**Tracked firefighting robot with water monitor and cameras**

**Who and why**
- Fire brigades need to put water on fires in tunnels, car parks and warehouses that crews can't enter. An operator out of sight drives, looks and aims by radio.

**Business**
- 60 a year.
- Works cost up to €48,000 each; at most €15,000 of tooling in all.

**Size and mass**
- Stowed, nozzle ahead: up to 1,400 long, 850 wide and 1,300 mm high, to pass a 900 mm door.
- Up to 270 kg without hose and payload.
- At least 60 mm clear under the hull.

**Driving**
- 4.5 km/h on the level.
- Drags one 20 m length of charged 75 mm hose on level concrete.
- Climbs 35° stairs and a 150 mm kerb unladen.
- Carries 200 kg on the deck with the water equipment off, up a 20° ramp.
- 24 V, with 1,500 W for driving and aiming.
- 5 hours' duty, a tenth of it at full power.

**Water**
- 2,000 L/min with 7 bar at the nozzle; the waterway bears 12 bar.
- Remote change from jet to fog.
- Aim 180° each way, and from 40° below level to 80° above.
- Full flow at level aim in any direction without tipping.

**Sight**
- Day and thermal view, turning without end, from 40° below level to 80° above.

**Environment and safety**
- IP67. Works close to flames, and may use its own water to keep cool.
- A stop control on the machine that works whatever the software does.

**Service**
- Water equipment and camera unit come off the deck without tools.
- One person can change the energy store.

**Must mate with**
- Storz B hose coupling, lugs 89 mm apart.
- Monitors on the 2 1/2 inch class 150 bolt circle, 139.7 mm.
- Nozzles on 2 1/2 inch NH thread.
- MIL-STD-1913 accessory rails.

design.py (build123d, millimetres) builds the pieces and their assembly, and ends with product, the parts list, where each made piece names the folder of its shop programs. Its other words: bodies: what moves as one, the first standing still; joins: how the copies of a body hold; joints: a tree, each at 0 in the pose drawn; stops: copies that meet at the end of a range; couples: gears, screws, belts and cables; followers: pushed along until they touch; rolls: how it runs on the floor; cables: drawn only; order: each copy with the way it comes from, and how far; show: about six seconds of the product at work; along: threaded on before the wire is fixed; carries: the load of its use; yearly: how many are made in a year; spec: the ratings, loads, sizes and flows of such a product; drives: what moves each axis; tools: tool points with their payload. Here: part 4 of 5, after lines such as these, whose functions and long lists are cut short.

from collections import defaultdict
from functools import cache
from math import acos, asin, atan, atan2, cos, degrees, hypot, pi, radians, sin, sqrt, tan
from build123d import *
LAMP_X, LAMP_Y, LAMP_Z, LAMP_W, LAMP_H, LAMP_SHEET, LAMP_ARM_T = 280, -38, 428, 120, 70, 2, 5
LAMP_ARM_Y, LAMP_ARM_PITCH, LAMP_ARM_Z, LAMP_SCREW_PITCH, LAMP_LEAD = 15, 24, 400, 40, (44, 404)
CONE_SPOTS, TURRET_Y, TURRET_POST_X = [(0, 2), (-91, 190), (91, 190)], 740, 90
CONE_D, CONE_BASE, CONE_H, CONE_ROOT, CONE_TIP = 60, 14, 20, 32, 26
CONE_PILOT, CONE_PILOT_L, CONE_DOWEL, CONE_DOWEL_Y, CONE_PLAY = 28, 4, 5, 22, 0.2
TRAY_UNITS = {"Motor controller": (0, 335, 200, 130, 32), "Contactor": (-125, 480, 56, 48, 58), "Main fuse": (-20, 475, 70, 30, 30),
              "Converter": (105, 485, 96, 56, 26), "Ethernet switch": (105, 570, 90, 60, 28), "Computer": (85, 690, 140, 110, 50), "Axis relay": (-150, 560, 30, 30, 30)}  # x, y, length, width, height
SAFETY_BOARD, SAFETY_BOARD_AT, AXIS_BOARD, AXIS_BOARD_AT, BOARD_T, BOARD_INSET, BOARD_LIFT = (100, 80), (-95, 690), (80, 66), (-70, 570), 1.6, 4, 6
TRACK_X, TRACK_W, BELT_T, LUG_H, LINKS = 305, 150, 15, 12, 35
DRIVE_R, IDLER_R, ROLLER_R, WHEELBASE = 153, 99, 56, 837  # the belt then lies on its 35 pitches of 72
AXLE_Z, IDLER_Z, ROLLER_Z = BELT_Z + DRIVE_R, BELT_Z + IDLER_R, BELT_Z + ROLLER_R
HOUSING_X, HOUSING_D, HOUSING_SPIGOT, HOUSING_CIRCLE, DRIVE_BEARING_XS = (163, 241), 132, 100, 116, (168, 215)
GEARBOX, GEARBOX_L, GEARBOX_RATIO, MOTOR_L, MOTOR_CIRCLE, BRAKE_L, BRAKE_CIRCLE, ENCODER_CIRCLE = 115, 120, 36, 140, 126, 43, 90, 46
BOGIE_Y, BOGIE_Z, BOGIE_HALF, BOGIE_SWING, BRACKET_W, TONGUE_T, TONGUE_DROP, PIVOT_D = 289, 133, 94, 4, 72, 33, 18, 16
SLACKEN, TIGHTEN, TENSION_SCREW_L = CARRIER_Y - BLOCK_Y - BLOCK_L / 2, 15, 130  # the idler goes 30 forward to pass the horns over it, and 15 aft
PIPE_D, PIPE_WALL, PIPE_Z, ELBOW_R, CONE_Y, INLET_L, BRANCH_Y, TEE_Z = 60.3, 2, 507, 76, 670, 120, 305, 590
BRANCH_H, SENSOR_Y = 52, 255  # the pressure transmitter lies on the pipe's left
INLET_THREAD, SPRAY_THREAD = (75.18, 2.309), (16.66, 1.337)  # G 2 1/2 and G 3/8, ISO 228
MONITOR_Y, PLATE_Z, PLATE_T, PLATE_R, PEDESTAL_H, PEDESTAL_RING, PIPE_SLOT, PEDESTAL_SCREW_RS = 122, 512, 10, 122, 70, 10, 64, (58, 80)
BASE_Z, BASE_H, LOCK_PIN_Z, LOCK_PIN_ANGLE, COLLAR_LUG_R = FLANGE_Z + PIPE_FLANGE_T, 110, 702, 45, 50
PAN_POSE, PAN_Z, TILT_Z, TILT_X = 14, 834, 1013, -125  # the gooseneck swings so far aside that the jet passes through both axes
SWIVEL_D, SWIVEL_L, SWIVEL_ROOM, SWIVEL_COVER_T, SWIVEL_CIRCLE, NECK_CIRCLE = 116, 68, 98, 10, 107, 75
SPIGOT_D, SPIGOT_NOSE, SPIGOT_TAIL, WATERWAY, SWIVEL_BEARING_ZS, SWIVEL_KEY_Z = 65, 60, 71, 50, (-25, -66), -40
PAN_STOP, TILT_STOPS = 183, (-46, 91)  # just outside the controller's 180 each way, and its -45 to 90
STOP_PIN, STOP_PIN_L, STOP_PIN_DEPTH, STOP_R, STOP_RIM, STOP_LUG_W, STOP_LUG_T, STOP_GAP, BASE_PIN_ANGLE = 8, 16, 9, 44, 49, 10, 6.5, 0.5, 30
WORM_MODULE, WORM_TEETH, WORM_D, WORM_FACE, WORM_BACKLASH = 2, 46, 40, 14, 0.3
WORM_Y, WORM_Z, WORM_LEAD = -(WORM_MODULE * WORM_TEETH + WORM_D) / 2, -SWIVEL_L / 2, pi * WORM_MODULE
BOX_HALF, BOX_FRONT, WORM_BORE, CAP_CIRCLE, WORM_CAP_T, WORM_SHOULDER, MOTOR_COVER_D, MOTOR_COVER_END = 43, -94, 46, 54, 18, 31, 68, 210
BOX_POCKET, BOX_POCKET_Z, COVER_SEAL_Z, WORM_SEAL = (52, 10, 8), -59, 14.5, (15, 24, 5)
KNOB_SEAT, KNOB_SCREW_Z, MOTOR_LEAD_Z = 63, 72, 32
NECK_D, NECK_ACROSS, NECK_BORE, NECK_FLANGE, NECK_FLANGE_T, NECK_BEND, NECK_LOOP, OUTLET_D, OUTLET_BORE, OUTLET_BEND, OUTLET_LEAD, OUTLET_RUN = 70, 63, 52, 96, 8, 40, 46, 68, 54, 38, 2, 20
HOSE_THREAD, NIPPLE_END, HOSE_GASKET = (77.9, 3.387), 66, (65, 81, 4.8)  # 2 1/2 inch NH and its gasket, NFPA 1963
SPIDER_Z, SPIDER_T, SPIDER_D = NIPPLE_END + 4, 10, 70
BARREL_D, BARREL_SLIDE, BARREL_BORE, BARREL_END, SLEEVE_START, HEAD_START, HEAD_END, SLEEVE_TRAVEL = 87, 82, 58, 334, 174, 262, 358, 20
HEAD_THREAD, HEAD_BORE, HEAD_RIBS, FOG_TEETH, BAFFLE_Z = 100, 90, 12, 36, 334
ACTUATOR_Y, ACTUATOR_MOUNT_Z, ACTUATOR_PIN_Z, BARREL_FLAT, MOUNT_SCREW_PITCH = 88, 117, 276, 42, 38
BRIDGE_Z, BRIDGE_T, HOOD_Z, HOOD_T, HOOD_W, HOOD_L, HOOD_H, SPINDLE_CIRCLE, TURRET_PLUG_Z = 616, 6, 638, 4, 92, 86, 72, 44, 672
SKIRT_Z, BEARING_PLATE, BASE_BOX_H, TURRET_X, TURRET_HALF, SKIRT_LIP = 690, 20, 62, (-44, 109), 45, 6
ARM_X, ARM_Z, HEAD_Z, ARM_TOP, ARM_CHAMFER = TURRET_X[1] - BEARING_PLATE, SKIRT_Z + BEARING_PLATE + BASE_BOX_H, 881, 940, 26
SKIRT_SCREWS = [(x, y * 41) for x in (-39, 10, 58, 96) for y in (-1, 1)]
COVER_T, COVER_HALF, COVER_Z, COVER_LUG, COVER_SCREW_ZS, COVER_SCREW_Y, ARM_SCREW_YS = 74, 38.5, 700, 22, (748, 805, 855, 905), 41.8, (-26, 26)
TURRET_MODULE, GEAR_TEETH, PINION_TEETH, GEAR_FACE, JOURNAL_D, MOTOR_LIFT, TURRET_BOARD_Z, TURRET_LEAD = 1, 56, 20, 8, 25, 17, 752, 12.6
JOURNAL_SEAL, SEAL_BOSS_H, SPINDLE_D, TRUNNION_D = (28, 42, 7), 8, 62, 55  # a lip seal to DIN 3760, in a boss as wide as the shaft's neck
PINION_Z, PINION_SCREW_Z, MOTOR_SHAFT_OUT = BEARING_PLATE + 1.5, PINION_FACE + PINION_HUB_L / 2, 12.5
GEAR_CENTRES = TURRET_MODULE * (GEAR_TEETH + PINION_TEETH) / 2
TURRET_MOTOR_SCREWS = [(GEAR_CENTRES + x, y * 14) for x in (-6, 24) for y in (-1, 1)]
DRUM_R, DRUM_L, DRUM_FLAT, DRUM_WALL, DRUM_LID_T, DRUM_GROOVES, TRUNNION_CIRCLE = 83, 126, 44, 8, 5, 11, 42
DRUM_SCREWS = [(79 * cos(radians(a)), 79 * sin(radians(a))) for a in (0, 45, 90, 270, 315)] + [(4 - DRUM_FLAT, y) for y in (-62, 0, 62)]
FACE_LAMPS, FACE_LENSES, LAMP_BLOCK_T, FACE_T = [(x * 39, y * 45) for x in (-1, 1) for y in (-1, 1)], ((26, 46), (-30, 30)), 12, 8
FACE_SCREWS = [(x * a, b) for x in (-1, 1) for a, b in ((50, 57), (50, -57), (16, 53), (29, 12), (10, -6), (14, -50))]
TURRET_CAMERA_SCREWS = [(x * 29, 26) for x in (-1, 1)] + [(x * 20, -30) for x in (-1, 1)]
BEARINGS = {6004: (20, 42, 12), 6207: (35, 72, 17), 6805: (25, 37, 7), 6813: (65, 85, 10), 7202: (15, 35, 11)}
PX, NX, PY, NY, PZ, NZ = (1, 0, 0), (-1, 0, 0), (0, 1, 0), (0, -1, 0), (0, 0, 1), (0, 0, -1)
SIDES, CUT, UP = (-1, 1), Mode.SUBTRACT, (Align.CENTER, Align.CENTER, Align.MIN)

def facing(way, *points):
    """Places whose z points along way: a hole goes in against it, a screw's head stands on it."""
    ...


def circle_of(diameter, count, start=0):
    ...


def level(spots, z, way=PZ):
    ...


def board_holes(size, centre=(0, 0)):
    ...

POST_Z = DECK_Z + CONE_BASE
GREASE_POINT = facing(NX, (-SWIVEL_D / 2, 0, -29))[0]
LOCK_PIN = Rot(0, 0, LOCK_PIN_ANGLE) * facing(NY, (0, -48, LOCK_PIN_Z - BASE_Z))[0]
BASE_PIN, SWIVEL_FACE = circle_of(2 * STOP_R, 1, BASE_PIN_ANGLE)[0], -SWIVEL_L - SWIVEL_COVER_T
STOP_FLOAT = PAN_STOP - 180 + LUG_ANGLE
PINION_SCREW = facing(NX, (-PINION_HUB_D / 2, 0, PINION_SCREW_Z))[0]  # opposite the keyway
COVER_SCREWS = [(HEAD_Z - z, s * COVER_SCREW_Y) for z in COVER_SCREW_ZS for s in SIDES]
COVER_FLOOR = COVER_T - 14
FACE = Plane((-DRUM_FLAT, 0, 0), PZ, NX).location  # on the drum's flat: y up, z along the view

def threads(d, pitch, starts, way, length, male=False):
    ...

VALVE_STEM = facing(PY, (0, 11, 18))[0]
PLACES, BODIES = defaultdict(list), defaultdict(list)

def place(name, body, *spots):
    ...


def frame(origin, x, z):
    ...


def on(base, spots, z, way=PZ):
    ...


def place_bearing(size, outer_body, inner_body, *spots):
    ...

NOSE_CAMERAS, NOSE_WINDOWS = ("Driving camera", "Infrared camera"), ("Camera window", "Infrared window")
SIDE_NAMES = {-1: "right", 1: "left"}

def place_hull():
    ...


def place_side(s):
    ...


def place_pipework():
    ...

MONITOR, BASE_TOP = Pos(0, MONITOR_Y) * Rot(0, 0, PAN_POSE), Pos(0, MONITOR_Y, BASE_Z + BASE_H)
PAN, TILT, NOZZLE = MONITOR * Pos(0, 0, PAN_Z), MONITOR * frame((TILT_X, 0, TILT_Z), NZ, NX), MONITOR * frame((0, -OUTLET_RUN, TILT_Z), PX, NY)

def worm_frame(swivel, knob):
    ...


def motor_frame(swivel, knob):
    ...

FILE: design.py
def place_swivel(swivel, spigot_name, inner, worm_body, knob):
    """The housing goes with the gooseneck, the spigot and its wheel with inner; knob is the hand wheel's side."""
    keyed, worm, motor = swivel * Rot(0, 0, -90), worm_frame(swivel, knob), motor_frame(swivel, knob)
    deep = SWIVEL_BEARING_ZS[0] + BEARINGS[6813][2]
    place("Swivel housing", "monitor", swivel)
    place("Neck screw", "monitor", *on(swivel, circle_of(NECK_CIRCLE, 6, 30), deep + 9.5, NZ))
    place("Grease nipple", "monitor", swivel * GREASE_POINT)
    place("Swivel cover", "monitor", swivel)
    place("Swivel screw", "monitor", *on(swivel, circle_of(SWIVEL_CIRCLE, 4, 45), SWIVEL_FACE, NZ))
    place("Stop pin", "monitor", *on(swivel, [(0, -STOP_R)], SWIVEL_FACE + STOP_PIN_DEPTH, NZ))
    place(spigot_name, inner, keyed)
    place("Spigot seal", inner, swivel * Pos(0, 0, 6.1))
    place("Spigot circlip", inner, keyed * Pos(0, 0, deep + 0.1))
    place("Wheel key", inner, keyed * Pos(SPIGOT_D / 2 - 3, 0, SWIVEL_KEY_Z))
    place("Worm wheel", inner, keyed * Pos(0, 0, WORM_Z))
    place_bearing(6813, "monitor", inner, *[swivel * Pos(0, 0, z) for z in SWIVEL_BEARING_ZS])
    place("Worm", worm_body, worm)
    place_bearing(7202, "monitor", worm_body, worm * Pos(0, 0, WORM_SHOULDER), worm * Rot(180, 0, 0) * Pos(0, 0, WORM_SHOULDER))
    place("Worm cap", "monitor", worm * Pos(0, 0, BOX_HALF), motor)
    place("Worm cap screw", "monitor", *on(worm, circle_of(CAP_CIRCLE, 4, 45), BOX_HALF + WORM_CAP_T))
    place("Worm seal", "monitor", worm * Pos(0, 0, BOX_HALF + WORM_CAP_T - WORM_SEAL[2]))
    place("Motor cover seal", "monitor", motor * Pos(0, 0, COVER_SEAL_Z))
    place("Hand wheel", worm_body, worm * Pos(0, 0, KNOB_SEAT))
    place("Hand wheel set screw", worm_body, worm * facing(PX, (17, 0, KNOB_SCREW_Z))[0])
    place("Swivel motor", "monitor", motor)
    place("Swivel motor shaft", worm_body, motor)
    place("Swivel motor screw", "monitor", *on(motor, circle_of(CAP_CIRCLE, 4, 45), WORM_CAP_T + 4))
    place("Pan motor cover" if knob > 0 else "Tilt motor cover", "monitor", motor)
    place("Motor grommet", "monitor", motor * facing(PY, (0, MOTOR_COVER_D / 2, MOTOR_LEAD_Z))[0])
    place("Motor cover screw", "monitor", *[motor * facing((0, e, 0), (0, e * MOTOR_COVER_D / 2, 8.5))[0] for e in SIDES])


def place_monitor():
    place("Monitor base", "hull", Pos(0, MONITOR_Y, BASE_Z))
    place("Pull pin", "hull", Pos(0, MONITOR_Y, BASE_Z) * LOCK_PIN)
    place("Gooseneck", "monitor", PAN)
    place_swivel(PAN, "Pan spigot", "hull", "pan worm", 1)
    place_swivel(TILT, "Tilt spigot", "nozzle", "tilt worm", -1)
    place("Spigot seal", "hull", Pos(0, MONITOR_Y, BASE_Z + 42.1))
    place("Stop pin", "hull", BASE_TOP * Pos(*BASE_PIN, -STOP_PIN_DEPTH))
    place("Stop sleeve", "stop sleeve", BASE_TOP)
    place("Outlet elbow", "nozzle", MONITOR * Pos(0, 0, TILT_Z))
    for name in ("Outlet nipple", "Nozzle barrel", "Baffle stem", "Baffle", "Actuator"):
        place(name, "nozzle", NOZZLE)
    for name in ("Pattern sleeve", "Nozzle head", "Actuator rod"):
        place(name, "sleeve", NOZZLE)
    mount = NOZZLE * frame((0, BARREL_FLAT, ACTUATOR_MOUNT_Z), NX, PY)
    place("Nozzle gasket", "nozzle", NOZZLE * Pos(0, 0, (NIPPLE_END + SPIDER_Z - HOSE_GASKET[2]) / 2))
    place("Stem spider", "nozzle", NOZZLE * Pos(0, 0, SPIDER_Z))
    place("Spider screw, thread lock", "nozzle", NOZZLE * facing(NZ, (0, 0, SPIDER_Z))[0])
    place("Baffle screw, thread lock", "nozzle", NOZZLE * Pos(0, 0, BAFFLE_Z + 25))
    place("Sleeve seal", "nozzle", NOZZLE * Pos(0, 0, 242.1))
    place("Actuator mount", "nozzle", mount)
    place("Mount screw", "nozzle", *on(mount, [(0, s * MOUNT_SCREW_PITCH / 2) for s in SIDES], 4))
    place("Actuator screw", "nozzle", mount * facing(NX, (-8, 0, 9))[0])
    place("Rod screw", "sleeve", NOZZLE * facing(PY, (0, 103, ACTUATOR_PIN_Z))[0])

SKIRT, ARM, DRUM = Pos(0, TURRET_Y, SKIRT_Z), frame((ARM_X, TURRET_Y, HEAD_Z), NZ, PX), frame((0, TURRET_Y, HEAD_Z), PY, PX)


def place_turret_drive(plate, inner, pinion_body):
    """Bearings, spur pair and gearmotor on one of the turret's two bearing plates."""
    pinion = plate * Pos(GEAR_CENTRES, 0, PINION_Z) * Rot(0, 0, 180 / PINION_TEETH)
    place_bearing(6805, "turret", inner, plate, plate * Pos(0, 0, BEARING_PLATE - BEARINGS[6805][2]))
    place("Journal seal", "turret", plate * Pos(0, 0, -SEAL_BOSS_H))
    place("Turret gear", inner, plate * Pos(0, 0, BEARING_PLATE))
    place("Gear key", inner, plate * Pos(JOURNAL_D / 2 - 2.5, 0, BEARING_PLATE + GEAR_FACE - 3))
    place("Gear circlip", inner, plate * Pos(0, 0, BEARING_PLATE + GEAR_FACE + 2.1))
    place("Turret pinion", pinion_body, pinion)
    place("Pinion set screw, thread lock", pinion_body, pinion * PINION_SCREW)
    place("Turret motor shaft", pinion_body, pinion * Pos(0, 0, BEARING_PLATE + MOTOR_LIFT - MOTOR_SHAFT_OUT - PINION_Z))
    place("Turret motor", "turret", plate)
    place("Motor spacer", "turret", *on(plate, TURRET_MOTOR_SCREWS, BEARING_PLATE))
    place("Turret motor screw", "turret", *on(plate, TURRET_MOTOR_SCREWS, BEARING_PLATE + MOTOR_LIFT + 20))


def place_turret():
    posts, cover, face = [(s * TURRET_POST_X, TURRET_Y) for s in SIDES], ARM * Pos(0, 0, BEARING_PLATE), DRUM * FACE
    place("Turret post", "hull", *level(posts, POST_Z))
    place("Turret knob", "hull", *level(posts, BRIDGE_Z + BRIDGE_T))
    for name, z in (("Turret bridge", BRIDGE_Z), ("Hood packer", BRIDGE_Z + BRIDGE_T), ("Turret hood", HOOD_Z), ("Pan spindle", SKIRT_Z)):
        place(name, "hull", Pos(0, TURRET_Y, z))
    place("Spindle screw", "hull", *on(Pos(0, TURRET_Y), circle_of(SPINDLE_CIRCLE, 4, 45), BRIDGE_Z, NZ))
    place("Turret plug", "hull", *facing(NX, (-SPINDLE_D / 2, TURRET_Y, TURRET_PLUG_Z)))
    place("Slip ring", "hull", SKIRT * Pos(0, 0, BEARING_PLATE + GEAR_FACE + 6))
    place("Slip ring rotor", "turret", SKIRT * Pos(0, 0, BEARING_PLATE + GEAR_FACE + 6))
    place("Turret skirt", "turret", SKIRT)
    place("Skirt screw", "turret", *on(SKIRT, SKIRT_SCREWS, 0, NZ))
    place("Turret base", "turret", SKIRT * Pos(0, 0, BEARING_PLATE))
    place("Turret arm", "turret", ARM)
    place("Arm screw", "turret", *level([(ARM_X + BEARING_PLATE / 2 - 2, TURRET_Y + y) for y in ARM_SCREW_YS], ARM_Z - 6, NZ))
    place("Turret cover", "turret", cover)
    place("Turret cover screw", "turret", *on(cover, COVER_SCREWS, COVER_LUG))
    board = cover * Pos(HEAD_Z - TURRET_BOARD_Z, 0, COVER_FLOOR) * Rot(180, 0, 0)
    place("Axis board", "turret", board * Pos(0, 0, BOARD_LIFT))
    place("Board spacer", "turret", *on(board, board_holes(AXIS_BOARD), 0))
    place("Board screw", "turret", *on(board, board_holes(AXIS_BOARD), BOARD_LIFT + BOARD_T))
    place_turret_drive(SKIRT, "hull", "turret pan pinion")
    place_turret_drive(ARM, "camera head", "turret tilt pinion")
    head, far, near = "camera head", DRUM * Pos(0, 0, DRUM_L / 2), DRUM * Rot(180, 0, 0) * Pos(0, 0, DRUM_L / 2)
    place("Tilt trunnion", head, ARM)
    place("Trunnion screw", head, *on(far, circle_of(TRUNNION_CIRCLE, 4, 45), 0, NZ))
    place("Cable gland", "hull", *facing(NZ, (0, TURRET_Y, BRIDGE_Z)))
    place("Cable bush", head, *on(far, [(0, 0)], 0, NZ))
    place("Camera drum", head, DRUM)
    place("Trunnion lid", head, far)
    place("Drum lid", head, near)
    place("Drum screw", head, *on(far, DRUM_SCREWS, DRUM_LID_T), *on(near, DRUM_SCREWS, DRUM_LID_T))
    for (y, _), camera, window in zip(FACE_LENSES, ("Zoom camera", "Thermal camera"), ("Zoom window", "Thermal window")):
        place(camera, head, face * Pos(0, y, -DRUM_WALL))
        place(window, head, face * Pos(0, y, LAMP_BLOCK_T - 3))
    place("Camera screw", head, *on(face, TURRET_CAMERA_SCREWS, 0))
    place("Lamp block", head, face)
    place("Turret lamp", head, *on(face, FACE_LAMPS, 0))
    place("Face bezel", head, face * Pos(0, 0, LAMP_BLOCK_T))
    place("Face screw", head, *on(face, FACE_SCREWS, LAMP_BLOCK_T + FACE_T))


place_hull()
place_side(-1)
place_side(1)
place_pipework()
place_monitor()
place_turret()


# ---------------------------------------------------------------- The list of pieces

ALLOY, SHEET_ALLOY, CAST_ALLOY = "aluminium 6061-T6", "aluminium 5052-H32", "aluminium A356"
STAINLESS, TURNED_STAINLESS, CLIP_STEEL = "stainless steel 304", "stainless steel 303", "stainless spring steel 301"
RED, BLACK, GRAPHITE, PAINTED, BRIGHT, STEEL = "#a82434 anodised", "#1c1c1e anodised", "#38383a anodised", "#1c1c1e paint", "aluminium", "stainless steel"
RUBBER, PLASTIC, DARK_GLASS = "black rubber", "black plastic", "#26282e plastic"


def made(name, material, finish, threads=None, folder=None):
    return {name: {"folder": folder or name.lower().replace(" ", "_"), "material": material, "finish": finish} | ({"threads": threads} if threads else {})}


def bought(name, sold_as, grams, finish, material=None, threads=None, **more):
    return {name: {key: value for key, value in dict(bought=sold_as, grams=grams, finish=finish, material=material, threads=threads, **more).items() if value}}


# Screws are stainless, A4-80. Thread lock also seals those that are tapped through the hull's skin.
SCREWS = {"Floor screw": "ISO10642 M5x16", "Flank screw": "ISO10642 M6x25", "Deck screw": "ISO10642 M5x25", "Cone screw, thread lock": "ISO4762 M10x25",
          "Bezel screw": "ISO10642 M3x20", "Panel screw, thread lock": "ISO10642 M4x12", "Rail screw, thread lock": "ISO4762 M4x16",
          "Lamp bracket screw, thread lock": "ISO7380 M6x16", "Lamp screw": "ISO4762 M6x16", "Guard screw, thread lock": "ISO4762 M4x16", "Cradle screw": "ISO10642 M4x12",
          "Plug screw": "ISO4762 M4x12", "Bulkhead screw": "ISO4762 M5x16", "Lip screw": "ISO4762 M4x8", "Guide screw": "ISO4762 M4x12",
          "Seat screw, thread lock": "ISO10642 M6x20", "Radio screw, thread lock": "ISO4762 M6x50", "Radio lid screw": "ISO10642 M3x10",
          "Rib screw, thread lock": "ISO7380 M6x45", "Tray screw": "ISO4762 M6x16", "Unit screw, thread lock": "ISO4762 M4x8", "Board screw": "ISO4762 M3x12",
          "Housing screw": "ISO4762 M8x25", "Gearbox screw": "ISO4762 M8x55", "Motor screw": "ISO4762 M6x20", "Brake screw": "ISO4762 M5x55", "Encoder screw": "ISO4762 M3x10",
          "Hub screw, thread lock": "ISO4762 M12x30", "Sprocket screw, thread lock": "ISO4762 M8x25", "Wheel screw, thread lock": "ISO7380 M6x25",
          "Bracket screw, thread lock": "ISO4762 M8x80", "Axle screw, thread lock": "ISO10642 M8x20", "Block screw": "ISO4762 M10x30",
          "Slide screw, thread lock": "ISO7380 M8x20", "Tension screw": f"ISO4017 M16x{TENSION_SCREW_L}", "Post screw": "ISO10642 M6x25", "Pedestal screw": "ISO4762 M8x25",
          "Flange bolt": "ISO4762 M12x65", "Hanger screw": "ISO10642 M4x20", "Rail set screw": "ISO4026 M4x6", "Saddle screw": "ISO4762 M4x25", "Strap screw": "ISO4762 M4x8",
          "Neck screw": "ISO4762 M5x16", "Swivel screw": "ISO4762 M4x18", "Worm cap screw": "ISO4762 M4x25", "Hand wheel set screw": "ISO4026 M5x12",
          "Swivel motor screw": "ISO4762 M4x30", "Motor cover screw": "ISO7380 M3x8", "Spider screw, thread lock": "ISO7380 M10x25",
          "Baffle screw, thread lock": "ISO7380 M10x50", "Mount screw": "ISO4762 M4x10", "Actuator screw": "ISO4762 M5x16", "Rod screw": "ISO7380 M6x40",
          "Spindle screw": "ISO4762 M5x30", "Skirt screw": "ISO4762 M3x30", "Arm screw": "ISO4762 M6x20", "Turret cover screw": "ISO4762 M3x30",
          "Turret motor screw": "ISO4762 M3x45", "Trunnion screw": "ISO4762 M4x12", "Drum screw": "ISO10642 M3x10", "Camera screw": "ISO10642 M3x12",
          "Face screw": "ISO10642 M3x25", "Pinion set screw, thread lock": "ISO4026 M3x5"}
BEARING_NAMES = {6004: ("stainless ball bearing 6004-2RS, 20 x 42 x 12", 20, 49), 6805: ("BEARING 6805", 7, 15), 7202: ("angular contact ball bearing 7202-2RS, 15 x 35 x 11", 14, 31),
                 6207: ("ball bearing 6207-2RS, 35 x 72 x 17", 90, 200), 6813: ("ball bearing 6813-2RS, 65 x 85 x 10", 48, 80)}  # grams of the inner and the outer ring
PIECES = {
    **made("Floor", SHEET_ALLOY, RED),
    **made("Floor gasket", "silicone", RUBBER),
    **made("Right side plate", ALLOY, RED),
    **made("Left side plate", ALLOY, RED),
    **made("Nose", ALLOY, RED),
    **made("Tail", ALLOY, RED),
    **made("Deck gasket", "silicone", RUBBER),
    **made("Deck", ALLOY, RED),
    **made("Socket panel", SHEET_ALLOY, BLACK),
    **made("Panel gasket", "silicone", RUBBER),
    **made("Pipe seat", STAINLESS, STEEL),
    **made("Module cone", STAINLESS, STEEL, threads(CONE_D, 2, [(0, 0, 0)], PZ, CONE_BASE, True)),
    **made("Camera collar", ALLOY, RED),
    **made("Camera bezel", ALLOY, BLACK),
    **made("Stop guard", ALLOY, RED),
    **made("Lamp guard", SHEET_ALLOY, PAINTED),
    **made("Lamp bracket", STAINLESS, PAINTED),
    **made("Radio box", ALLOY, BLACK),
    **made("Radio lid", SHEET_ALLOY, BLACK),
    **made("Radio gasket", "silicone", RUBBER),
    **made("Radio spacer", ALLOY, BLACK),
    **made("Hatch", SHEET_ALLOY, RED),
    **made("Hatch gasket", "foam", RUBBER),
    **made("Pack pad", "foam", RUBBER),
    **made("Floor rib", ALLOY, BRIGHT),
    **made("Pack cradle", SHEET_ALLOY, BRIGHT),
    **made("Pack guide", "acetal (POM)", "white plastic"),
    **made("Bulkhead", SHEET_ALLOY, BRIGHT),
    **made("Tray post", ALLOY, BRIGHT),
    **made("Electronics tray", SHEET_ALLOY, BRIGHT),
    **made("Safety board", "FR4", "green plastic"),
    **made("Axis board", "FR4", "green plastic"),
    **made("Bearing housing", ALLOY, BLACK),
    **made("Drive shaft", "stainless steel 420", STEEL),
    **made("Wheel hub", ALLOY, BLACK),
    **made("Hub washer", STAINLESS, PAINTED),
    **made("Drive wheel", ALLOY, BLACK),
    **made("Sprocket", STAINLESS, PAINTED),
    **made("Idler wheel", ALLOY, BLACK),
    **made("Roller", ALLOY, BLACK),
    **made("Wheel axle", TURNED_STAINLESS, STEEL),
    **made("Axle cap", ALLOY, BLACK),
    **made("Bogie bracket", ALLOY, BLACK),
    **made("Rocker", ALLOY, BLACK),
    **made("Bogie pin", TURNED_STAINLESS, STEEL),
    **made("Tension block", ALLOY, BLACK),
    **made("Tension plate", "aluminium 7075-T6", BLACK),
    **made("Idler carrier", ALLOY, BLACK),
    **made("Monitor post", ALLOY, BLACK),
    **made("Lock nut", ALLOY, BLACK, threads(CONE_D, 2, [(0, 0, -12)], PZ, 13)),
    **made("Monitor plate", ALLOY, BLACK),
    **made("Pedestal", ALLOY, BLACK),
    **made("Feed pipe", STAINLESS, STEEL),
    **made("Inlet cone", STAINLESS, STEEL),
    **made("Pipe flange", STAINLESS, STEEL),
    **made("Branch boss", STAINLESS, STEEL),
    **made("Spray boss", STAINLESS, STEEL),
    **made("Spray rail", STAINLESS, STEEL),
    **made("Front cross bar", ALLOY, BLACK),
    **made("Rear cross bar", ALLOY, BLACK),
    **made("Pipe saddle", ALLOY, BLACK),
    **made("Pipe strap", SHEET_ALLOY, PAINTED),
    **made("Monitor base", ALLOY, BLACK, threads(68, 2, [(0, 0, 54)], PZ, 20)),
    **made("Stop sleeve", ALLOY, BLACK),
    **made("Swivel housing", ALLOY, BRIGHT),
    **made("Swivel cover", ALLOY, BRIGHT),
    **made("Pan spigot", ALLOY, BLACK, threads(68, 2, [(0, 0, BASE_Z - PAN_Z + 56)], PZ, 20, True)),
    **made("Tilt spigot", ALLOY, BRIGHT),
    **made("Worm wheel", "phosphor bronze", "bronze"),
    **made("Worm", TURNED_STAINLESS, STEEL),
    **made("Worm cap", ALLOY, BLACK),
    **made("Pan motor cover", ALLOY, BLACK, folder="motor_cover"),
    **made("Tilt motor cover", ALLOY, BRIGHT, folder="motor_cover"),
    **made("Gooseneck", CAST_ALLOY, BRIGHT),
    **made("Outlet elbow", CAST_ALLOY, BRIGHT),
    **made("Outlet nipple", ALLOY, BRIGHT, threads(*HOSE_THREAD, [(0, 0, OUTLET_BEND + 8)], PZ, 17.5, True)),
    **made("Nozzle barrel", ALLOY, BRIGHT, threads(*HOSE_THREAD, [(0, 0, OUTLET_BEND + 4)], PZ, 22)),
    **made("Stem spider", STAINLESS, STEEL),
    **made("Baffle stem", TURNED_STAINLESS, STEEL),
    **made("Baffle", ALLOY, BLACK),
    **made("Pattern sleeve", ALLOY, BLACK, threads(HEAD_THREAD, 2, [(0, 0, HEAD_START + 4)], PZ, 20, True)),
    **made("Nozzle head", ALLOY, BLACK, threads(HEAD_THREAD, 2, [(0, 0, HEAD_START)], PZ, 24)),
    **made("Actuator mount", ALLOY, BRIGHT),
    **made("Turret post", ALLOY, BLACK),
    **made("Turret bridge", SHEET_ALLOY, PAINTED),
    **made("Hood packer", ALLOY, PAINTED),
    **made("Turret hood", SHEET_ALLOY, PAINTED),
    **made("Pan spindle", ALLOY, BLACK),
    **made("Tilt trunnion", ALLOY, BLACK),
    **made("Turret gear", "steel C45", "blackened steel"),
    **made("Turret pinion", "steel C45", "blackened steel"),
    **made("Turret skirt", ALLOY, GRAPHITE),
    **made("Turret base", ALLOY, GRAPHITE),
    **made("Turret arm", ALLOY, GRAPHITE),
    **made("Turret cover", ALLOY, GRAPHITE),
    **made("Camera drum", ALLOY, GRAPHITE),
    **made("Drum lid", ALLOY, GRAPHITE),
    **made("Trunnion lid", ALLOY, GRAPHITE),
    **made("Lamp block", ALLOY, GRAPHITE),
    **made("Face bezel", ALLOY, GRAPHITE),
    **bought("Track", "rubber track 150 x 72 x 35 with steel cores", 12500, "#303034 rubber", "rubber NR"),
    **bought("Gearbox", "planetary gearbox 115 with bevel stage, 36:1, keyed hollow shaft 35", 5800, BRIGHT, threads=threads(8, 1.25, [(x, y, GEARBOX / 2) for x, y in circle_of(HOUSING_CIRCLE, 4, 45)], NZ, 17)
                      + threads(6, 1, [(GEARBOX_L, y, z) for y, z in circle_of(MOTOR_CIRCLE, 4, 45)], NX, 14)),
    **bought("Gearbox output", "planetary gearbox 115 with bevel stage, 36:1, keyed hollow shaft 35", 1100, STEEL),
    **bought("Gearbox input", "planetary gearbox 115 with bevel stage, 36:1, keyed hollow shaft 35", 700, STEEL),
    **bought("Motor stator", "brushless motor 24 V 600 W 3000 rpm, 1.9 N m, Hall sensors and thermistor", 3400, PAINTED, threads=threads(5, 0.8, [(x, y, MOTOR_L) for x, y in circle_of(BRAKE_CIRCLE, 3)], NZ, 14)),
    **bought("Motor rotor", "brushless motor 24 V 600 W 3000 rpm, 1.9 N m, Hall sensors and thermistor", 1500, STEEL),
    **bought("Brake", "spring-applied holding brake, size 08, 24 V 25 W, 12 N m", 1300, "zinc steel", threads=threads(3, 0.5, [(x, y, BRAKE_L) for x, y in circle_of(ENCODER_CIRCLE, 2, 90)], NZ, 8)),
    **bought("Brake disc", "spring-applied holding brake, size 08, 24 V 25 W, 12 N m", 130, STEEL),
    **bought("Encoder", "magnetic incremental encoder 5 V, 1024 lines", 60, PLASTIC),
    **bought("Shaft seal", "double-lip shaft seal 45 x 72 x 7", 35, RUBBER, "rubber FKM"),
    **bought("Pivot bush", "wrapped bronze bush 16 x 18 x 15", 7, "bronze", "phosphor bronze"),
    **bought("Gearbox key", "parallel key DIN 6885 A 10 x 8 x 56", 34, STEEL, "steel C45"),
    **bought("Hub key", "parallel key DIN 6885 A 10 x 8 x 40", 24, STEEL, "steel C45"),
    **bought("Wheel key", "parallel key DIN 6885 A 8 x 5 x 25", 7, STEEL, STAINLESS),
    **bought("Gear key", "parallel key DIN 6885 A 4 x 4 x 8", 1, STEEL, "steel C45"),
    **bought("Shaft circlip", "circlip DIN 471 35 x 1.5", 4, STEEL, CLIP_STEEL, flexible=True),
    **bought("Pin circlip", "circlip DIN 471 16 x 1", 1, STEEL, CLIP_STEEL, flexible=True),
    **bought("Spigot circlip", "circlip DIN 471 65 x 2.5", 18, STEEL, CLIP_STEEL, flexible=True),
    **bought("Gear circlip", "circlip DIN 471 25 x 1.2", 2, STEEL, CLIP_STEEL, flexible=True),
    **bought("Battery pack", "lithium-ion battery pack 24 V 50 Ah with protection board, fuse, thermistor and hot-swap switch", 10500, "dark grey paint"),
    **bought("Pack plug", "blind-mate battery connector 120 A with pilot contacts and floating bushes", 90, "red plastic"),
    **bought("Plug bush", "blind-mate battery connector 120 A with pilot contacts and floating bushes", 1, STEEL),
    **bought("Motor controller", "two-channel brushless motor controller 24 V 2 x 80 A, CAN, safe torque off", 1100, BRIGHT),
    **bought("Contactor", "sealed contactor 150 A, coil 24 V 3 W", 420, PLASTIC),
    **bought("Main fuse", "three-way fuse holder with fuses 100 A, 25 A and 20 A", 130, PLASTIC),
    **bought("Axis relay", "sealed power relay 40 A, coil 24 V 1.5 W", 40, PLASTIC),
    **bought("Converter", "DC converter 24 V to 12 V 100 W", 300, BRIGHT),
    **bought("Ethernet switch", "Ethernet switch 12 V 4 W, 8 ports with passive supply", 220, "dark grey paint"),
    **bought("Computer", "fanless computer 12 V 25 W with CAN and inertial unit", 1100, PAINTED),
    **bought("Cable bush", "nylon cable bush 12.7 x 10", 0.4, PLASTIC, "PA6"),
    **bought("Wheel spacer", "spacer ring 20 x 26 x 2", 3, STEEL, STAINLESS),
    **bought("Board spacer", "nylon spacer 3.2 x 6 x 6", 0.2, "white plastic", "PA6"),
    **bought("Motor spacer", f"brass spacer 3.2 x 5.5 x {MOTOR_LIFT}", 2, "brass", "brass C360"),
    **bought("Eye bolt", "eye bolt DIN 580 M10", 110, STEEL, STAINLESS, threads=threads(10, 1.5, [(0, 0, 0)], NZ, 17, True)),
    **bought("Accessory rail", "accessory rail MIL-STD-1913, 160 long", 65, PAINTED, ALLOY),
    **bought("Pressure vent", "membrane vent M12 x 1.5, IP68", 8, PLASTIC, threads=threads(12, 1.5, [(0, 0, 0)], NZ, 10, True)),
    **bought("Power switch", "latching push button M16 x 1, 24 V 3 A, IP67", 20, STEEL, threads=threads(16, 1, [(0, 0, 0)], NZ, 14, True)),
    **bought("Cone screw seal", "bonded seal M10, 10.7 x 16 x 1.5", 1, STEEL, STAINLESS),
    **bought("Block screw seal", "bonded seal M10, 10.7 x 16 x 1.5", 1, STEEL, STAINLESS),
    **bought("Housing screw seal", "bonded seal M8, 8.7 x 14 x 1", 1, STEEL, STAINLESS),
    **bought("Gearbox screw seal", "bonded seal M8, 8.7 x 14 x 1", 1, STEEL, STAINLESS),
    **bought("Rib screw seal", "bonded seal M6, 6.7 x 11 x 1", 0.5, STEEL, STAINLESS),
    **bought("Radio screw seal", "bonded seal M6, 6.7 x 11 x 1", 0.5, STEEL, STAINLESS),
    **bought("Worm seal", "shaft seal DIN 3760, 15 x 24 x 5", 3, RUBBER, "rubber FKM"),
    **bought("Journal seal", "double-lip shaft seal DIN 3760, 28 x 42 x 7", 10, RUBBER, "rubber FKM"),
    **bought("Nozzle gasket", "hose gasket 2 1/2 inch, 65 x 81 x 4.8", 10, RUBBER, "rubber EPDM"),
    **bought("Motor grommet", "sealing grommet 11 x 14, IP67", 1, RUBBER, "rubber EPDM"),
    **bought("Deck socket", "keyed panel socket M24 with seal, 14 ways, 9 A, IP68 unmated", 45, PAINTED, threads=threads(24, 1, [(0, 0, 0)], NZ, 11, True) + threads(18, 1, [(0, 0, 4)], NZ, 10)),
    **bought("Socket nut", "panel nut M24 x 1", 9, STEEL, threads=threads(24, 1, [(0, 0, 0)], PZ, 4)),
    **bought("Module plug", "keyed cable plug M18, 14 ways, 9 A, IP68", 45, PLASTIC, threads=threads(18, 1, [(0, 0, 0)], NZ, 8, True)),
    **bought("Driving camera", "network camera 8 MP, 130 degrees, with LED ring, 12 V 4 W", 90, PLASTIC),
    **bought("Infrared camera", "network infrared camera 12 V 2 W", 90, PLASTIC),
    **bought("Camera window", "toughened window 36 x 4", 10, DARK_GLASS, "glass"),
    **bought("Infrared window", "germanium window 36 x 4, hard carbon coated", 22, DARK_GLASS, "glass"),
    **bought("Stop button", "emergency stop button 22 mm, two NC contacts, 24 V 6 A, IP67", 60, "#e0202c plastic", threads=threads(22, 1.5, [(0, 0, 0)], NZ, 26, True)),
    **bought("Stop button nut", "panel nut M22 x 1.5", 6, STEEL, threads=threads(22, 1.5, [(0, 0, 0)], PZ, 5)),
    **bought("Lamp", "twin LED lamp 24 V 18 W, 1750 lm, IP68", 620, PAINTED, threads=threads(6, 1, [(s * LAMP_SCREW_PITCH / 2, LAMP_ARM_Y - LAMP_Y, LAMP_SHEET) for s in SIDES], PZ, 13)),
    **bought("Lamp lens", "twin LED lamp 24 V 18 W, 1750 lm, IP68", 10, "white plastic"),
    **bought("Antenna", "whip antenna 2.4 GHz, M12 stud", 110, "#3a3a3c plastic", threads=threads(12, 1.75, [(0, 0, 0)], NZ, 10, True)),
    **bought("Radio module", "mesh radio 2.4 GHz, 12 V 8 W, two antenna ports", 130, BRIGHT),
    **bought("Radio knob", "knob screw M6 x 50", 35, PLASTIC, threads=threads(6, 1, [(0, 0, 0)], NZ, 50, True)),
    **bought("Hatch knob", "knob screw M6 x 25", 16, PLASTIC, threads=threads(6, 1, [(0, 0, 0)], NZ, 25, True)),
    **bought("Turret knob", "knob screw M10 x 160", 130, PLASTIC, threads=threads(10, 1.5, [(0, 0, -160)], PZ, 30, True)),
    **bought("Feed elbow", "butt-weld elbow 90 degrees, 60.3 x 2, radius 76", 350, STEEL, STAINLESS),
    **bought("Hose coupling", "Storz B fixed coupling, G 2 1/2", 600, BRIGHT, ALLOY, threads=threads(*INLET_THREAD, [(0, 0, 0)], PZ, 20)),
    **bought("Pressure sensor", "pressure transmitter 16 bar, 24 V 0.5 W, 4 to 20 mA, G 3/8, IP68", 80, STEEL, STAINLESS, threads=threads(*SPRAY_THREAD, [(0, 0, 0)], NZ, 9, True)),
    **bought("Branch tee", "branch tee G 3/8", 110, STEEL, STAINLESS, threads=threads(*SPRAY_THREAD, [(0, 0, 0)], NZ, 9, True)
                         + [t for s in SIDES for t in threads(*SPRAY_THREAD, [(s * 30, 0, TEE_Z - PIPE_Z - BRANCH_H)], (-s, 0, 0), 11)]),
    **bought("Ball valve", "mini ball valve G 3/8 with hose tail", 90, "chrome", threads=threads(*SPRAY_THREAD, [(0, 0, 0)], NZ, 9, True)),
    **bought("Valve handle", "mini ball valve G 3/8 with hose tail", 6, "#d01820 plastic"),
    **bought("Spray head", "full-cone spray nozzle G 3/8", 45, "brass", "brass CW617N", threads=threads(*SPRAY_THREAD, [(0, 0, 0)], NZ, 9, True)),
    **bought("End spray head", "full-cone spray nozzle G 3/8", 45, "brass", "brass CW617N", threads=threads(*SPRAY_THREAD, [(0, 0, 0)], NZ, 9, True)),
    **bought("Hose tail", "hose tail G 3/8 with ferrule", 45, STEEL, STAINLESS, threads=threads(*SPRAY_THREAD, [(0, 0, 0)], NZ, 9, True)),
    **bought("Grease nipple", "grease nipple DIN 71412 A, M6", 3, STEEL, threads=threads(6, 1, [(0, 0, 0)], NZ, 5.5, True)),
    **bought("Pull pin", "index plunger M12 x 1.5, pin 8", 80, PAINTED, threads=threads(12, 1.5, [(0, 0, 0)], NZ, 11, True)),
    **bought("Hand wheel", "ribbed hand wheel 84, bore 12", 130, PLASTIC, threads=threads(5, 0.8, [(17, 0, KNOB_SCREW_Z - KNOB_SEAT)], NX, 11)),
    **bought("Swivel motor", "planetary gear motor 24 V 150 W, 5 N m, 195 rpm, with battery-free multiturn absolute encoder (RS-485) and suppressor", 950, STEEL),
    **bought("Swivel motor shaft", "planetary gear motor 24 V 150 W, 5 N m, 195 rpm, with battery-free multiturn absolute encoder (RS-485) and suppressor", 24, STEEL),
    **bought("Actuator", "linear actuator 24 V 15 W, 400 N, stroke 20, IP67, with potentiometer and limit switches", 750, BRIGHT),
    **bought("Actuator rod", "linear actuator 24 V 15 W, 400 N, stroke 20, IP67, with potentiometer and limit switches", 150, STEEL),
    **bought("Turret motor", "worm gear motor 24 V 8 W, 1.2 N m, 21 rpm, with battery-free multiturn absolute encoder (RS-485) and suppressor", 170, "zinc steel"),
    **bought("Turret motor shaft", "worm gear motor 24 V 8 W, 1.2 N m, 21 rpm, with battery-free multiturn absolute encoder (RS-485) and suppressor", 6, STEEL),
    **bought("Slip ring", "capsule slip ring 12.5, 12 ways, 2 A", 8, PLASTIC),
    **bought("Slip ring rotor", "capsule slip ring 12.5, 12 ways, 2 A", 2, "brass"),
    **bought("Turret plug", "keyed cable connector, 12 ways, M10 stud, IP68", 45, PLASTIC, threads=threads(10, 1.5, [(0, 0, 0)], NZ, 8, True)),
    **bought("Zoom camera", "network block camera, zoom x 30, 12 V 4 W", 260, PLASTIC, threads=threads(3, 0.5, [(s * 29, 0, 0) for s in SIDES], NZ, 5)),
    **bought("Thermal camera", "network thermal camera 640 x 512, 12 V 2 W", 70, PLASTIC, threads=threads(3, 0.5, [(s * 20, 0, 0) for s in SIDES], NZ, 5)),
    **bought("Zoom window", "toughened window 48 x 3", 14, DARK_GLASS, "glass"),
    **bought("Thermal window", "germanium window 32 x 3", 13, DARK_GLASS, "glass"),
    **bought("Turret lamp", "sealed LED module 24 V 3 W", 12, "white plastic"),
    "Hatch washer": {"bought": "ISO7089 M6", "finish": STEEL},
    "Cable gland": {"bought": "GLAND M12", "finish": STEEL},
    "Cone dowel": {"bought": f"ISO2338 {CONE_DOWEL}x{2 * CONE_DOWEL}", "finish": STEEL},
    "Stop pin": {"bought": f"ISO2338 {STOP_PIN}x{STOP_PIN_L}", "finish": STEEL},
    "Motor cover seal": {"bought": "ORING 60x1.5", "material": "rubber EPDM"},
    "Tension nut": {"bought": "ISO4035 M16", "finish": STEEL},
    "Flange nut": {"bought": "ISO4032 M12", "finish": STEEL},
    "Housing seal": {"bought": "ORING 95x3", "material": "rubber EPDM"},
    "Flange seal": {"bought": "ORING 62x3", "material": "rubber EPDM"},
    "Spigot seal": {"bought": "ORING 55x3", "material": "rubber EPDM"},
    "Sleeve seal": {"bought": "ORING 77x3", "material": "rubber EPDM"},
    **{f"{which} ring {size}": {"bought": name, "grams": g, "finish": STEEL} for size, (name, *grams) in BEARING_NAMES.items() for which, g in zip(("Inner", "Outer"), grams)},
    **{name: {"bought": size, "finish": PAINTED if name == "Tension screw" else STEEL} for name, size in SCREWS.items()},
}


# ---------------------------------------------------------------- Order of assembly

def copies(name, share=0, of=1):
    """A piece's copies; or, where they fall into equal lots (right and left, pan and tilt), those of one lot."""
    count = len(PLACES[name]) // of
    return [f"{name}-{share * count + k + 1}" for k in range(count)]


def spot_of(copy):
    name, _, number = copy.rpartition("-")
    return PLACES[name][int(number) - 1]


def way_of(spot, way=PZ):
    return [round(v, 5) for v in (spot * Pos(way)).position - spot.position]


def put(some, travel=60, way=PZ, **more):
    """Steps that bring copies in along a way of their own coordinates; those that come from one side go together."""
    lots = defaultdict(list)
    for copy in copies(some) if isinstance(some, str) else some:
        lots[tuple(way_of(spot_of(copy), way))].append(copy)
    return [{"put": lot, "from": list(side), "travel": travel, **more} for side, lot in lots.items()]


def put_unit(parts, travel=60, way=PZ):
    """The parts of one bought unit, in one step."""
    return [{"put": parts, "from": way_of(spot_of(parts[0]), way), "travel": travel}]


def put_bearing(size, number, travel=40, way=PZ):
    return put_unit([f"Outer ring {size}-{number}", f"Inner ring {size}-{number}"], travel, way)


def fasten(name, share=0, of=1):
    return put(copies(name, share, of), int(SCREWS[name].rpartition("x")[2]) + 4)


def fasten_sealed(name, share=0, of=1):
    return put(copies(f"{name.partition(',')[0]} seal", share, of), 5) + fasten(name, share, of)


def aside(group, steps, way, travel):
    """What is built aside, and then put on as one."""
    return [{"group": group, "steps": steps}, {"put": ["@" + group], "from": list(way), "travel": travel}]


def wheel_pair_steps(pair, wheels):
    steps = put_bearing(6004, 2 * pair + 2) + put([f"Wheel axle-{pair + 1}"], 110) + put_bearing(6004, 2 * pair + 1)
    return steps + put(copies("Wheel spacer", pair, 6), 30) + put(wheels, 30) + put(copies("Axle cap", pair, 6), 15) + fasten("Axle screw, thread lock", pair, 6)


def flank_steps(k):
    """One side plate with its drive and its running gear."""
    s, side = SIDES[k], SIDE_NAMES[SIDES[k]]
    mine, out = lambda name: copies(name, k, 2), (s, 0, 0)
    housing = put(mine("Bearing housing")) + put(mine("Housing seal"), in_place="opened") + put_bearing(6207, 2 * k + 2) + put(mine("Shaft seal"), 20) + put(mine("Drive shaft"), 180)
    housing += put_bearing(6207, 2 * k + 1, 120, NZ) + put(mine("Shaft circlip"), 110, NZ) + put(mine("Gearbox key") + mine("Hub key"), 20, PX)
    motor = put_unit(mine("Gearbox") + mine("Gearbox output") + mine("Gearbox input")) + put_unit(mine("Motor stator") + mine("Motor rotor"), 40) + fasten("Motor screw", k, 2)
    motor += put_unit(mine("Brake") + mine("Brake disc"), 70) + fasten("Brake screw", k, 2) + put(mine("Encoder"), 25) + fasten("Encoder screw", k, 2)
    wheel = put(mine("Wheel hub")) + put(mine("Sprocket"), 70, (0, 0, s)) + fasten("Sprocket screw, thread lock", k, 2) + put(mine("Drive wheel"), 25) + fasten("Wheel screw, thread lock", k, 2)
    rocker = put(mine("Rocker")) + [step for pair in (0, 1) for step in wheel_pair_steps(3 * k + pair, copies("Roller", 2 * k + pair, 4))]
    bogie = put(mine("Bogie bracket")) + put(mine("Pivot bush")[:1], 20, NZ) + put(mine("Pivot bush")[1:], 20) + aside(f"{side} rocker", rocker, NZ, 60)
    bogie += put(mine("Bogie pin"), 70) + put(mine("Pin circlip"), 10, NZ)
    idler = put(mine("Idler carrier")) + wheel_pair_steps(3 * k + 2, mine("Idler wheel")) + put(mine("Tension plate"), 40, NX) + put(mine("Slide screw, thread lock")[4:], 24)
    steps = put([f"{side.capitalize()} side plate-1"]) + aside(f"{side} shaft", housing, (-s, 0, 0), 120) + fasten_sealed("Housing screw", k, 2)
    steps += aside(f"{side} motor", motor, (-s, 0, 0), 110) + fasten_sealed("Gearbox screw", k, 2)
    steps += aside(f"{side} drive wheel", wheel, out, 80) + put(mine("Hub washer"), 70) + fasten("Hub screw, thread lock", k, 2)
    steps += [{"group": f"{side} bogie unit", "steps": bogie}, {"put": [f"@{side} bogie unit"], "path": [[0, 10, 0], [180 * s, 0, 0]]}] + fasten("Bracket screw, thread lock", k, 2)
    steps += put(mine("Tension block"), 30) + fasten_sealed("Block screw", k, 2) + put(mine("Tension nut"), 20) + fasten("Tension screw", k, 2)
    return steps + aside(f"{side} idler unit", idler, out, 150) + put(mine("Slide screw, thread lock")[:4], 24)


def swivel_steps(k, spigot_steps):
    """A spigot takes its cover, bearings and wheel, and enters the housing; then the worm is wound in."""
    mine, knob = lambda name: copies(name, k, 2), (1, -1)[k]
    swivel, which = (PAN, TILT)[k], ("pan", "tilt")[k]
    inner = spigot_steps + aside(f"{which} cover", put(mine("Swivel cover")) + put([f"Stop pin-{k + 1}"], 15), way_of(swivel), 110) + put_bearing(6813, 2 * k + 2, 90) + put(mine("Wheel key"), 15, PX) + put(mine("Worm wheel"), 80)
    inner += put_bearing(6813, 2 * k + 1, 50) + put(mine("Spigot circlip"), 40) + put([f"Spigot seal-{k + 1}"], in_place="opened")
    worm = worm_frame(swivel, knob)
    steps = aside(f"{which} spigot", inner, way_of(swivel, NZ), 100) + put(mine("Swivel screw"), 140)
    steps += put(mine("Worm"), 112, lead=WORM_LEAD, at=list(worm.position)) + put_bearing(7202, 2 * k + 1, 70) + put_bearing(7202, 2 * k + 2, 40)
    steps += put(mine("Worm cap"), 65) + fasten("Worm cap screw", k, 2) + put(mine("Worm seal"), 35) + put(mine("Hand wheel"), 35) + fasten("Hand wheel set screw", k, 2)
    steps += put(mine("Motor cover seal"), in_place="opened") + put_unit(mine("Swivel motor") + mine("Swivel motor shaft"), 20) + fasten("Swivel motor screw", k, 2)
    return steps + put([f"{which.capitalize()} motor cover-1"], 165) + fasten("Motor cover screw", k, 2) + put(mine("Motor grommet"), 10)


def turret_bearing_steps(k, shaft_steps):
    """The shaft is pressed into the near bearing while a tube backs its inner ring through the empty far seat.
    The far bearing follows under a dolly that bears on both its rings, with plate and shaft both backed."""
    return put_bearing(6805, 2 * k + 1, 20, NZ) + put([f"Journal seal-{k + 1}"], 12, NZ) + shaft_steps + put_bearing(6805, 2 * k + 2, 25)


def turret_drive_steps(k):
    mine = lambda name: copies(name, k, 2)
    motor = put_unit(mine("Turret motor") + mine("Turret motor shaft")) + put(mine("Turret pinion"), 15, NZ) + fasten("Pinion set screw, thread lock", k, 2)
    steps = put(mine("Gear key"), 10, PX) + put(mine("Turret gear"), 25) + put(mine("Gear circlip"), 15) + put(mine("Motor spacer"), 20)
    return steps + aside(("pan gearmotor", "tilt gearmotor")[k], motor, way_of((SKIRT, ARM)[k]), 30) + fasten("Turret motor screw", k, 2)


def board_steps(board, numbers):
    return put([f"Board spacer-{k}" for k in numbers], 15) + put(board, 20) + put([f"Board screw-{k}" for k in numbers], 16)


def base_steps():
    steps = put("Floor") + put("Floor gasket", 10) + put("Nose", 30) + put("Tail", 30)
    steps += aside("right flank", flank_steps(0), NX, 200) + aside("left flank", flank_steps(1), PX, 200) + fasten("Flank screw") + fasten("Floor screw")
    frame_steps = put("Floor rib") + put("Bulkhead", 20, NY) + fasten("Bulkhead screw") + [step for k in (0, 1) for step in put_unit(copies("Pack plug", k, 2) + copies("Plug bush", k, 2), 40)]
    frame_steps += fasten("Plug screw") + put("Pack cradle", 50) + fasten("Cradle screw")
    tray = put("Electronics tray") + put("Pack guide", 20, NZ) + fasten("Guide screw")
    tray += [step for name in TRAY_UNITS for step in put(name, 20)] + fasten("Unit screw, thread lock") + board_steps(["Safety board-1", "Axis board-1"], range(1, 9))
    steps += [{"group": "pack bay", "steps": frame_steps}, {"put": ["@pack bay"], "path": [[0, 0, 10], [0, -40, 0], [0, 0, 350]]}] + put("Tray post", 340) + fasten_sealed("Rib screw, thread lock")
    steps += [{"group": "electrics", "steps": tray}, {"put": ["@electrics"], "path": [[0, 0, 10], [0, -20, 0], [0, 0, 160]]}] + fasten("Tray screw") + fasten("Lip screw")
    steps += put("Camera collar", 70) + put("Driving camera", 50) + put("Infrared camera", 50)
    for k, window in enumerate(NOSE_WINDOWS, 1):
        steps += aside(f"camera port {k}", put([f"Camera bezel-{k}"]) + put(window, 15, NZ), NY, 20)
    steps += fasten("Bezel screw") + put("Eye bolt", 25) + put("Pressure vent", 15) + put("Power switch", 40) + put("Stop button", 55) + put("Stop button nut", 60, NZ) + put("Stop guard", 35) + fasten("Guard screw, thread lock")
    for k in (0, 1):
        mine = lambda name, k=k: copies(name, k, 2)
        lamp = put(mine("Lamp bracket")) + put(mine("Lamp guard"), 20) + put_unit(mine("Lamp") + mine("Lamp lens"), 90, PY) + fasten("Lamp screw", k, 2)
        steps += aside(f"{SIDE_NAMES[SIDES[k]]} lamp", lamp, (SIDES[k], 0, 0), 30) + fasten("Lamp bracket screw, thread lock", k, 2)
    steps += put("Radio spacer", 40) + put("Radio box", 30) + fasten_sealed("Radio screw, thread lock") + put("Radio knob", 60) + put("Radio module", 40) + put("Antenna", 15) + put("Radio gasket", 10) + put("Radio lid", 10) + fasten("Radio lid screw")
    steps += [{"put": [copy], "in_place": "wound"} for copy in copies("Track")]  # seated on the sprocket, and worked over the idler while that stands 30 forward
    deck = put("Deck") + put("Panel gasket", 10) + put("Cone dowel", 10) + put("Module cone", 20) + fasten_sealed("Cone screw, thread lock")
    for k in (0, 1):
        deck += aside(f"socket panel {k + 1}", put(copies("Socket panel", k, 2)) + put(copies("Deck socket", k, 2), 30) + put(copies("Socket nut", k, 2), 25), PZ, 40)
    deck += fasten("Panel screw, thread lock") + put("Pipe seat", 15) + fasten("Seat screw, thread lock") + put("Accessory rail", 15) + fasten("Rail screw, thread lock")
    steps += put("Deck gasket", 100) + aside("lid", deck, PZ, 100) + fasten("Deck screw")
    return steps + put("Battery pack", 370, PY) + aside("door", put("Hatch") + put("Hatch gasket", 10, NZ) + put("Hatch washer", 10, NZ) + put("Pack pad", 10, NZ), PY, 15) + put("Hatch knob", 30)

def pipework_steps():
    welded = put("Feed elbow") + put("Pipe flange", 20) + put("Feed pipe", 20) + put("Inlet cone", 20) + put("Branch boss", 20)
    stand = put("Pedestal") + aside("feed line", welded, PY, 220) + put("Flange seal", 15) + put("Monitor base", 30) + fasten("Flange bolt") + put(copies("Flange nut")[:3], 25)
    stand += [{"put": ["Flange nut-4"], "path": [[0, 0, -27], [0, 80, 0]]}] + put(["Stop pin-3"], 15) + put("Stop sleeve", 15)
    steps = put("Monitor plate") + put("Front cross bar", 20, NY) + fasten("Hanger screw")
    for k in (0, 1):
        steps += aside(f"rail {k + 1}", put([f"Spray rail-{k + 1}"]) + put(copies("Spray boss", k, 2), 20), PY, 190)
    steps += aside("rear support", put("Rear cross bar") + put("Pipe saddle", 20, PY) + fasten("Saddle screw"), PY, 240) + fasten("Rail set screw") + aside("stand", stand, PZ, 70) + put("Pedestal screw", 75)
    for k in (1, 2, 3):
        steps += aside(f"foot {k}", put([f"Monitor post-{k}"]) + put([f"Lock nut-{k}"], 75), NZ, 30)
    steps += fasten("Post screw")
    steps += put("Spray head", 15) + put("End spray head", 15) + put("Hose tail", 15) + put("Pipe strap", 70, PY) + fasten("Strap screw") + put("Hose coupling", 30) + put("Branch tee", 15) + put("Pressure sensor", 15)
    return steps + [step for k in (1, 2) for step in put_unit([f"Ball valve-{k}", f"Valve handle-{k}"], 15)]


def monitor_steps():
    outlet = aside("outlet", put("Tilt spigot") + put("Outlet elbow", 20, PX) + put("Outlet nipple", 20), PZ, 20)
    stem = put("Baffle stem") + put("Stem spider", 15, NZ) + fasten("Spider screw, thread lock")
    nozzle = put("Nozzle barrel") + put("Sleeve seal", in_place="opened") + put("Actuator mount", 20) + fasten("Mount screw") + put("Pattern sleeve", 170) + put("Nozzle head", 80)
    nozzle += put_unit(["Actuator-1", "Actuator rod-1"], 30, PY) + fasten("Actuator screw") + fasten("Rod screw") + aside("stem", stem, way_of(NOZZLE, NZ), 300) + put("Baffle", 45) + fasten("Baffle screw, thread lock")
    nozzle += put("Nozzle gasket", in_place="opened")  # folded in, and opened into its recess
    steps = put("Gooseneck") + put("Swivel housing", 30, NZ) + fasten("Neck screw") + put("Grease nipple", 10)
    steps += swivel_steps(0, put("Pan spigot") + put(["Spigot seal-3"], in_place="opened")) + swivel_steps(1, outlet)
    return steps + aside("nozzle unit", nozzle, way_of(NOZZLE), 40)


def turret_steps():
    sideways = [way_of(DRUM, (9, 0, 0)), way_of(DRUM, (0, 0, -130))]
    head = put("Camera drum") + [{"put": [camera], "path": sideways} for camera in ("Zoom camera-1", "Thermal camera-1")] + fasten("Camera screw")
    head += put("Lamp block", 20) + put("Turret lamp", 25) + put("Zoom window", 15) + put("Thermal window", 15) + put("Face bezel", 20) + fasten("Face screw")
    head += aside("trunnion", put("Tilt trunnion") + put("Trunnion lid", 15, NZ) + fasten("Trunnion screw") + put("Cable bush", 10), PX, 20) + put("Drum lid", 15) + fasten("Drum screw")
    tilt = put("Turret arm") + turret_bearing_steps(1, put("Turret base", 20, NZ) + fasten("Arm screw") + aside("head", head, NX, 250)) + turret_drive_steps(1)
    pan = put("Turret skirt") + turret_bearing_steps(0, put("Pan spindle", 50, NZ)) + turret_drive_steps(0) + put_unit(["Slip ring-1", "Slip ring rotor-1"], 30)
    steps = pan + aside("yoke", tilt, PZ, 60) + fasten("Skirt screw") + aside("drive cover", put("Turret cover") + board_steps(["Axis board-2"], range(9, 13)), PX, 50) + fasten("Turret cover screw")
    steps += put("Turret plug", 15) + put("Turret hood", 20, NZ) + put("Hood packer", 80, NZ)
    return steps + aside("bridge", put("Turret bridge") + put("Cable gland", 12) + put("Turret knob", 170), NZ, 100) + fasten("Spindle screw")


ORDER = base_steps() + aside("pipework", pipework_steps(), PZ, 60) + aside("monitor unit", monitor_steps(), PZ, 120) + put("Pull pin", 25)
ORDER += put("Turret post", 30) + aside("turret unit", turret_steps(), PZ, 180) + put("Module plug", 15)


# ---------------------------------------------------------------- Joints, drives and joins

def point(spot, *local):
    return [round(v, 3) for v in (spot * Pos(*local or (0, 0, 0))).position]


def hinge(name, on_body, moves, spot, way=PZ, **more):
    return {"name": name, "type": "hinge", "on": on_body, "moves": moves, "at": point(spot), "axis": way_of(spot, way), **more}


JOINTS, COUPLES, DRIVES, STOPS, JOINS = [], [], [], [], []
for k, s in enumerate(SIDES):
    side, n = SIDE_NAMES[s], k + 1
    across = lambda y, z: frame((s * TRACK_X, y, z), PY, PX)
    JOINTS += [hinge(f"{side} track", "hull", f"{side} drive", across(0, AXLE_Z)),
               hinge(f"{side} rotor", "hull", f"{side} rotor", spot_of(f"Motor rotor-{n}")),
               hinge(f"{side} spray valve", "hull", f"{side} valve handle", spot_of(f"Ball valve-{n}") * VALVE_STEM, range=[0, 90], holds_by=[f"Valve handle-{n}", f"Ball valve-{n}"]),
               hinge(f"{side} idler", "hull", f"{side} idler", across(WHEELBASE, IDLER_Z)),
               hinge(f"{side} bogie", "hull", f"{side} bogie", across(BOGIE_Y, BOGIE_Z), range=[-BOGIE_SWING, BOGIE_SWING], holds_by="load"),
               hinge(f"{side} front rollers", f"{side} bogie", f"{side} front rollers", across(BOGIE_Y - BOGIE_HALF, ROLLER_Z)),
               hinge(f"{side} rear rollers", f"{side} bogie", f"{side} rear rollers", across(BOGIE_Y + BOGIE_HALF, ROLLER_Z))]
    COUPLES += [{"follows": f"{side} rotor", "drive": f"{side} track", "ratio": GEARBOX_RATIO, "between": [f"Gearbox input-{n}", f"Gearbox output-{n}"], "unit": True},
                {"follows": f"{side} idler", "drive": f"{side} track", "between": [f"Idler wheel-{2 * k + 1}", f"Drive wheel-{2 * k + 1}"], "belt": f"Track-{n}"}]
    DRIVES += [{"joint": f"{side} track", "by": [f"Motor stator-{n}", f"Motor rotor-{n}"], "rated": 63, "peak": 180, "speed": 500, "brake": True}]  # peak: at the controller's 80 A
    STOPS += [{"joint": f"{side} bogie", "at": e * BOGIE_SWING, "between": [f"Rocker-{n}", f"Bogie bracket-{n}"]} for e in SIDES]
    JOINS += [[f"Bogie pin-{n}", f"Rocker-{n}", "press"], [f"Shaft seal-{n}", f"Bearing housing-{n}", "press"],
              [f"Battery pack-{n}", f"Pack cradle-{n}", "rests"], [f"{NOSE_WINDOWS[k]}-1", f"Camera bezel-{n}", "glue"],
              [f"Stop pin-{n}", f"Swivel cover-{n}", "press"], [f"Worm seal-{n}", f"Worm cap-{2 * k + 1}", "press"]]
    JOINS += [[race, seat, "press"] for race, seat in zip(copies("Outer ring 6004", k, 2), [f"Rocker-{n}"] * 4 + [f"Idler carrier-{n}"] * 2)]
    JOINS += [[race, f"Bearing housing-{n}", "press"] for race in copies("Outer ring 6207", k, 2)] + [[race, f"Worm-{n}", "press"] for race in copies("Inner ring 7202", k, 2)]
    JOINS += [[race, f"{seat}-{n}", "press"] for race, seat in zip(copies("Outer ring 6813", k, 2), ("Swivel housing", "Swivel cover"))]
    JOINS += [[race, cap, "press"] for race, cap in zip(copies("Outer ring 7202", k, 2), copies("Worm cap", k, 2))]
    JOINS += [[race, ("Turret skirt-1", "Turret arm-1")[k], "press"] for race in copies("Outer ring 6805", k, 2) + [f"Journal seal-{n}"]]
    JOINS += [[race, ("Pan spindle-1", "Tilt trunnion-1")[k], "press"] for race in copies("Inner ring 6805", k, 2)]
    JOINS += [[bush, f"Bogie bracket-{n}", "press"] for bush in copies("Pivot bush", k, 2)] + [[boss, f"Spray rail-{n}", "weld"] for boss in copies("Spray boss", k, 2)]

# The axis boards keep the ranges by the gearmotors' absolute encoders; the monitor, which its hand wheels also turn, has hard stops just outside them.
JOINTS += [hinge("monitor pan", "hull", "monitor", PAN, range=[-PAN_STOP - PAN_POSE, PAN_STOP - PAN_POSE]),
           hinge("pan stop", "hull", "stop sleeve", BASE_TOP, range=[round(s * STOP_FLOAT, 1) for s in SIDES]),
           hinge("pan worm", "monitor", "pan worm", worm_frame(PAN, 1)),
           hinge("monitor tilt", "monitor", "nozzle", TILT, range=list(TILT_STOPS)),
           hinge("tilt worm", "monitor", "tilt worm", worm_frame(TILT, -1)),
           {"name": "nozzle sleeve", "type": "slide", "on": "nozzle", "moves": "sleeve", "at": point(NOZZLE, 0, 0, HEAD_START), "axis": way_of(NOZZLE), "range": [0, SLEEVE_TRAVEL]},
           hinge("turret pan", "hull", "turret", SKIRT),
           hinge("turret pan pinion", "turret", "turret pan pinion", spot_of("Turret pinion-1")),
           hinge("turret tilt", "turret", "camera head", ARM, NZ, range=[-45, 90]),
           hinge("turret tilt pinion", "turret", "turret tilt pinion", spot_of("Turret pinion-2"))]
COUPLES += [{"follows": "pan worm", "drive": "monitor pan", "ratio": WORM_TEETH, "between": ["Worm-1", "Worm wheel-1"]},
            {"follows": "tilt worm", "drive": "monitor tilt", "ratio": WORM_TEETH, "between": ["Worm-2", "Worm wheel-2"]},
            {"follows": "turret pan pinion", "drive": "turret pan", "ratio": GEAR_TEETH / PINION_TEETH, "between": ["Turret pinion-1", "Turret gear-1"]},
            {"follows": "turret tilt pinion", "drive": "turret tilt", "ratio": GEAR_TEETH / PINION_TEETH, "between": ["Turret pinion-2", "Turret gear-2"]}]
